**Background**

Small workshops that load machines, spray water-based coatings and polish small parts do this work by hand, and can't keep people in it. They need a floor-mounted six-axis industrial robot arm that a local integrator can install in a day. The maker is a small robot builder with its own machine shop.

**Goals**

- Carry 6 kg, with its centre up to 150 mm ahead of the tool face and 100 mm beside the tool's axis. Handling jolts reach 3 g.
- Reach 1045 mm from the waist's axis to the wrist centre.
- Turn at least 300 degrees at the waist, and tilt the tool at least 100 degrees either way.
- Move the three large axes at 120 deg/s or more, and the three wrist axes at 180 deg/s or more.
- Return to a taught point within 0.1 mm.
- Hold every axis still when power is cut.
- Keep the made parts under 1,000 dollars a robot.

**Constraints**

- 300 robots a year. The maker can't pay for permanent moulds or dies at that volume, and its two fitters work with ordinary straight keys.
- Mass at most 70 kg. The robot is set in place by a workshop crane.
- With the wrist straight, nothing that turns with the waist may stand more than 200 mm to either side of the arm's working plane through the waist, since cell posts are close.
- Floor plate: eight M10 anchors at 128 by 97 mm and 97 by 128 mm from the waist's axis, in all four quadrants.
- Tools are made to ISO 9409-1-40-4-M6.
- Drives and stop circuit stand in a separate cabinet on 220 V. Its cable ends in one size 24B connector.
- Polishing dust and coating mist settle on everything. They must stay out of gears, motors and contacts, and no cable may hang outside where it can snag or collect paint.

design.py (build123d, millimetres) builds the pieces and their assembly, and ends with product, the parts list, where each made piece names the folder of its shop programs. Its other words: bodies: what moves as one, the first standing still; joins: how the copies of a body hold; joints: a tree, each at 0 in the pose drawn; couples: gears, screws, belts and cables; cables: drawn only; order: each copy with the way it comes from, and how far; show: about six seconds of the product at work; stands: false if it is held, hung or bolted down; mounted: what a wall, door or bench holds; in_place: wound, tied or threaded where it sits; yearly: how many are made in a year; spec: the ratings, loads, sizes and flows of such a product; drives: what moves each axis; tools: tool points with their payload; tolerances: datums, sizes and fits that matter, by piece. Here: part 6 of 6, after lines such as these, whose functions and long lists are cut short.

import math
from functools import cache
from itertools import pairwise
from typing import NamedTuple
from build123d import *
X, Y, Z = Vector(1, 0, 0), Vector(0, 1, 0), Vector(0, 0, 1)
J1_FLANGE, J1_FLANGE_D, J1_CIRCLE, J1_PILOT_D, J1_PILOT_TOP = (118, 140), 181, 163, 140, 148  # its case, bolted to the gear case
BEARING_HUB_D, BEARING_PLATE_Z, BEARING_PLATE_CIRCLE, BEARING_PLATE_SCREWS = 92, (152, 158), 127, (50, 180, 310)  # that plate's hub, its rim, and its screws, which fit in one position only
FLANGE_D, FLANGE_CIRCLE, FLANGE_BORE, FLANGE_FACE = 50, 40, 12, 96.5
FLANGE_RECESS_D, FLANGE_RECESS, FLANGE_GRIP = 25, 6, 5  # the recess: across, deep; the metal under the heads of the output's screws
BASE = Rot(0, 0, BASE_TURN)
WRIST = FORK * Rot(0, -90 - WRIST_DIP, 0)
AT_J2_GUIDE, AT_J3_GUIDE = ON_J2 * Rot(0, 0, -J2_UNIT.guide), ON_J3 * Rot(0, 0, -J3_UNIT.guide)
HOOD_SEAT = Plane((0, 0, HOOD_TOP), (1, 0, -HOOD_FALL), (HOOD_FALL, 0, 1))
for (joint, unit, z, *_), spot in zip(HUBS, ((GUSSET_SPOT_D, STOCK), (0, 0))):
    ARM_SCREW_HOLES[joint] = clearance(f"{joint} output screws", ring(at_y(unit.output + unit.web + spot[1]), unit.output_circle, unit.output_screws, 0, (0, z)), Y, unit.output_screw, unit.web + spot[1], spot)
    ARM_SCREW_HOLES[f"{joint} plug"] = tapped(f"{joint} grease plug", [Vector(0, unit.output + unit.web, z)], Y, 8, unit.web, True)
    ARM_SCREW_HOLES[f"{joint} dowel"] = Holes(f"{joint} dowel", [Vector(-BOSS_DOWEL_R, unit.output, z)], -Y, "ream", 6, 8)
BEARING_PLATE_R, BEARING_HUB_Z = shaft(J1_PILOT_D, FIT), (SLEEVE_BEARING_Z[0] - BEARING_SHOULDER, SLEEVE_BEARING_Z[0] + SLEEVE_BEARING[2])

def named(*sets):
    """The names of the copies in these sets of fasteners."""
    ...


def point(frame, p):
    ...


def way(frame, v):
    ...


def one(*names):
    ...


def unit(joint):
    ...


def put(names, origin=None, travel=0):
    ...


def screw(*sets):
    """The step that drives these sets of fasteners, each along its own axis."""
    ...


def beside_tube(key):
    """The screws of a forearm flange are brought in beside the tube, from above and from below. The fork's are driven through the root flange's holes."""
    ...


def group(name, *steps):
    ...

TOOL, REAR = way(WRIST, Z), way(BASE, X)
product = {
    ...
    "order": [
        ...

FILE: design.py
        group("J2 reducer", put(unit("J2")), put("J2 O-ring", -Y, 30)),
        put("@J2 reducer", Y, 85), screw("J2 case"),
        put("Large motor O-ring-2", -Y, 90), put(one("Motor 750 W-2", "Motor shaft 750 W-2"), -Y, 130), screw("J2 motor"), screw("J2 input"), put("Sealing washer-2", -Y, 140), screw("J2 outlet"),
        group("upper arm", put("Upper arm"), screw("arm dowels"), put(one("Hub O-ring", "Hub O-ring-2"), -Y, 15)),
        put("@upper arm", Y, 30), screw("J2 output"),
        group("J3 reducer", put(unit("J3")), put("J3 O-ring", -Y, 30)),
        group("J4 reducer", put(unit("J4")), put("Roll pulley", X, 25), screw("roll pulley")),
        group("root ring", put("Root ring"), screw("J4 dowel"), screw("root dowel")),
        group("roll motor", put(one("Motor 200 W", "Motor shaft 200 W")), put("Roll motor plate", -X, 40), screw("J4 motor"), put("Roll motor pulley", -X, 30), screw("roll motor pulley")),
        group(
            "elbow",
            put("Elbow housing"), put("@J3 reducer", Y, 75), screw("J3 case"), put("Small motor O-ring", -Y, 100), put(one("Motor 400 W", "Motor shaft 400 W"), -Y, 135), screw("J3 motor"), screw("J3 input"), put("Sealing washer-5", -Y, 125), screw("J3 outlet"),
            put("@J4 reducer", -X, 75), screw("J4 case"), put("Roll belt", X, 135), put("@roll motor", X, 135), screw("jack"), screw("J4 plate"), put("Window plug", Y, 12),
            put("@root ring", -X, 20), screw("J4 output"), put("Cable sleeve", -X, 95), screw("sleeve"),
            group("elbow bracket", put("Harness bracket-2"), put("Elbow clip", -Z, 10), screw("elbow clip"), screw("elbow clip nut")), put("@elbow bracket", X, 100), screw("elbow bracket"),
            put("Plug block", X, 30), screw("plug block"), put("Lifting eye-3", Z, 20),
        ),
        put("@elbow", -Y, 30), screw("J3 output"), put(one("Sealing washer-3", "Sealing washer-4"), Y, 70), screw("arm plugs"),
        group("bend motor", put(one("Motor 100 W", "Motor shaft 100 W")), put("Bend motor plate", -Y, 35), screw("J5 motor"), put("Bend motor pulley", -Y, 25), screw("bend motor pulley")),
        group("trunnion", put("Trunnion"), put(one("Idle bearing inner ring", "Idle bearing outer ring"), -Y, 15)),
        group("tool flange", put("Tool flange"), screw("J6 dowel")),
        group(
            "wrist",
            put("Wrist fork"), screw("fork dowel"), put("Wrist body", -X, 100), screw("J5 dowel"), put(unit("J5"), -Y, 45), screw("J5 case"), screw("J5 output"), put("@trunnion", Y, 25), screw("trunnion"),
            put("Wrist motor O-ring", -TOOL, 95), put(one("Motor 50 W", "Motor shaft 50 W"), -TOOL, 110), screw("J6 motor"), screw("nose dowel"), put("J6 O-ring", TOOL, 25), put(unit("J6"), TOOL, 30), screw("nose"), screw("J6 input"), screw("J6 plug"),
            put("@tool flange", TOOL, 20), screw("J6 output"), put("Wrist gasket", -TOOL, 25), put("Wrist cap", -TOOL, 25), screw("wrist cap"), put("Wrist grommet", Y, 20),
            put("Coil drum", Y, 20), screw("coil drum"), put("Coil cup", Y, 25), screw("coil cup"),
            put("@bend motor", -Y, 125), put("Bend belt", -Y, 15), put("Bend pulley", -Y, 20), put("Pulley washer", -Y, 10), screw("bend pulley"), screw("J5 plate"),
            put("Fork grommet", X, 15), put("Forearm tube", X, 20), *beside_tube("tube tip"),
        ),
        put("@wrist", -X, 20), *beside_tube("tube root"),
        group("bracket", put("Harness bracket"), put("Trunk clip-2", Y, 10), screw("turret clip"), screw("turret clip nut")), {"put": ["@bracket"], "path": [(0, 0, 12), (8, 8, 0), (0, 0, 200)]}, put(named("bracket"), Z, 220),
        {"put": one("Shoulder guide"), "path": [(0, 55, 0), tuple(way(AT_J2_GUIDE, -X) * 6), (0, 70, 0)]}, screw("J2 guide"), put("Elbow guide", Y, 100), screw("J3 guide"),
        {"put": [f"Cable tie-{k}" for k in (1, 2, 3, 4)], "in_place": "tied"},
        put(one("Arm clip", "Arm clip-2"), Y, 20), screw("arm clips"), put("Trunk clip", -Z, 55), screw("base clip"), put("Arm clip-3", X, 30), screw("duct clip"), put("Fork clip", Y, 10), screw("fork clip"),
        put("Earth lug-2", -Z, 75), screw("base earth"), put("Earth lug-3", Y, 35), screw("arm earth"), put("Earth lug-4", X, 30), screw("elbow earth"), put("Earth lug-5", Y, 15), screw("fork earth"),
        group(
            "connector plate",
            put("Connector plate"), put([f"Standoff-{k}" for k in (1, 2, 3, 4)], REAR, 15), put("Connector", REAR, 25), screw("connector"), put("Earth lug", -REAR, 10), screw("earth"), screw("earth nut"),
            put("Battery board", -REAR, 20), screw("board"), put("Cell clip", -REAR, 20), put("Lithium cell", way(BASE, -Y), 40), screw("cell clip"), screw("cell clip nut"),
        ),
        put("Plate gasket", REAR, 10), put("@connector plate", REAR, 40), screw("connector plate"), put("Base gasket", -Z, 15), put("Base cover", -Z, 15), screw("base cover"),
        put("Hood gasket", HOOD_SEAT.z_dir, 30), put("Hood cover", HOOD_SEAT.z_dir, 30), screw("hood cover"), put("Shoulder gasket", -Y, 60), put("Shoulder cap", -Y, 60), screw("shoulder cap"),
        put("Arm gasket", Y, 25), put("Arm cover", Y, 25), screw("arm cover"), put("Hose post", Y, 20),
        put("Elbow cap gasket", -Y, 35), put("Elbow cap", -Y, 35), screw("elbow cap"), put("Elbow cover gasket", X, 15), put("Elbow cover", X, 15), screw("elbow cover"),
        put("Belt gasket", -Y, 30), put("Belt cover", -Y, 30), screw("belt cover"), screw("belt cover tail"), put("Cable gasket", Y, 20), put("Cable cover", Y, 20), screw("cable cover"),
    ],
    "show": [
        {"move": {"waist": 55, "shoulder": -75, "elbow": 35, "bend": 10}, "seconds": 1.3},
        {"move": {"flange": 180}, "seconds": 0.6},
        {"move": {"waist": 0, "shoulder": -25, "elbow": 55, "roll": 90, "bend": 120}, "seconds": 1.1},
        {"move": {"waist": -115, "shoulder": -80, "elbow": 45, "roll": 0, "bend": 5, "flange": -90}, "seconds": 1.5},
        {"move": {"waist": 0, "shoulder": 0, "elbow": 0, "bend": 0, "flange": 0}, "seconds": 1.5},
    ],
    # One turned bore of the gear case centres both the J1 reducer and the bearing plate, and so the input's teeth between the crank gears.
    "tolerances": {
        "Gear case": {"features": [{"at": (-J1_PILOT_D / 2, 0, sum(BEARING_PLATE_Z) / 2), "size": "H7"}]},
        "Bearing plate": {"features": [{"at": (-BEARING_PLATE_R, 0, sum(BEARING_PLATE_Z) / 2), "size": "h6"}]},
        "Tool flange": {"features": [{"at": (-FLANGE_RECESS_D / 2, 0, FLANGE_FACE - FLANGE_RECESS / 2), "size": "H7"}]},
    },
    "stands": False,
    "mounted": ["Base-1"],
    "spec": {
        "grams": 62000,
        "volts": 220,
        "mates": [["Tool flange-1", f"PCD {FLANGE_CIRCLE}"]],
        "loads": [  # the payload at 3 g, and its moments with its centre 150 ahead of the flange and 100 beside its axis
            {"on": "Tool flange-1", "newtons": 180, "way": (0, 0, -1), "at": tuple(point(WRIST, Z * FLANGE_FACE))}, {"joint": "bend", "newton_metres": 44}, {"joint": "flange", "newton_metres": 18},
        ],
    },
}
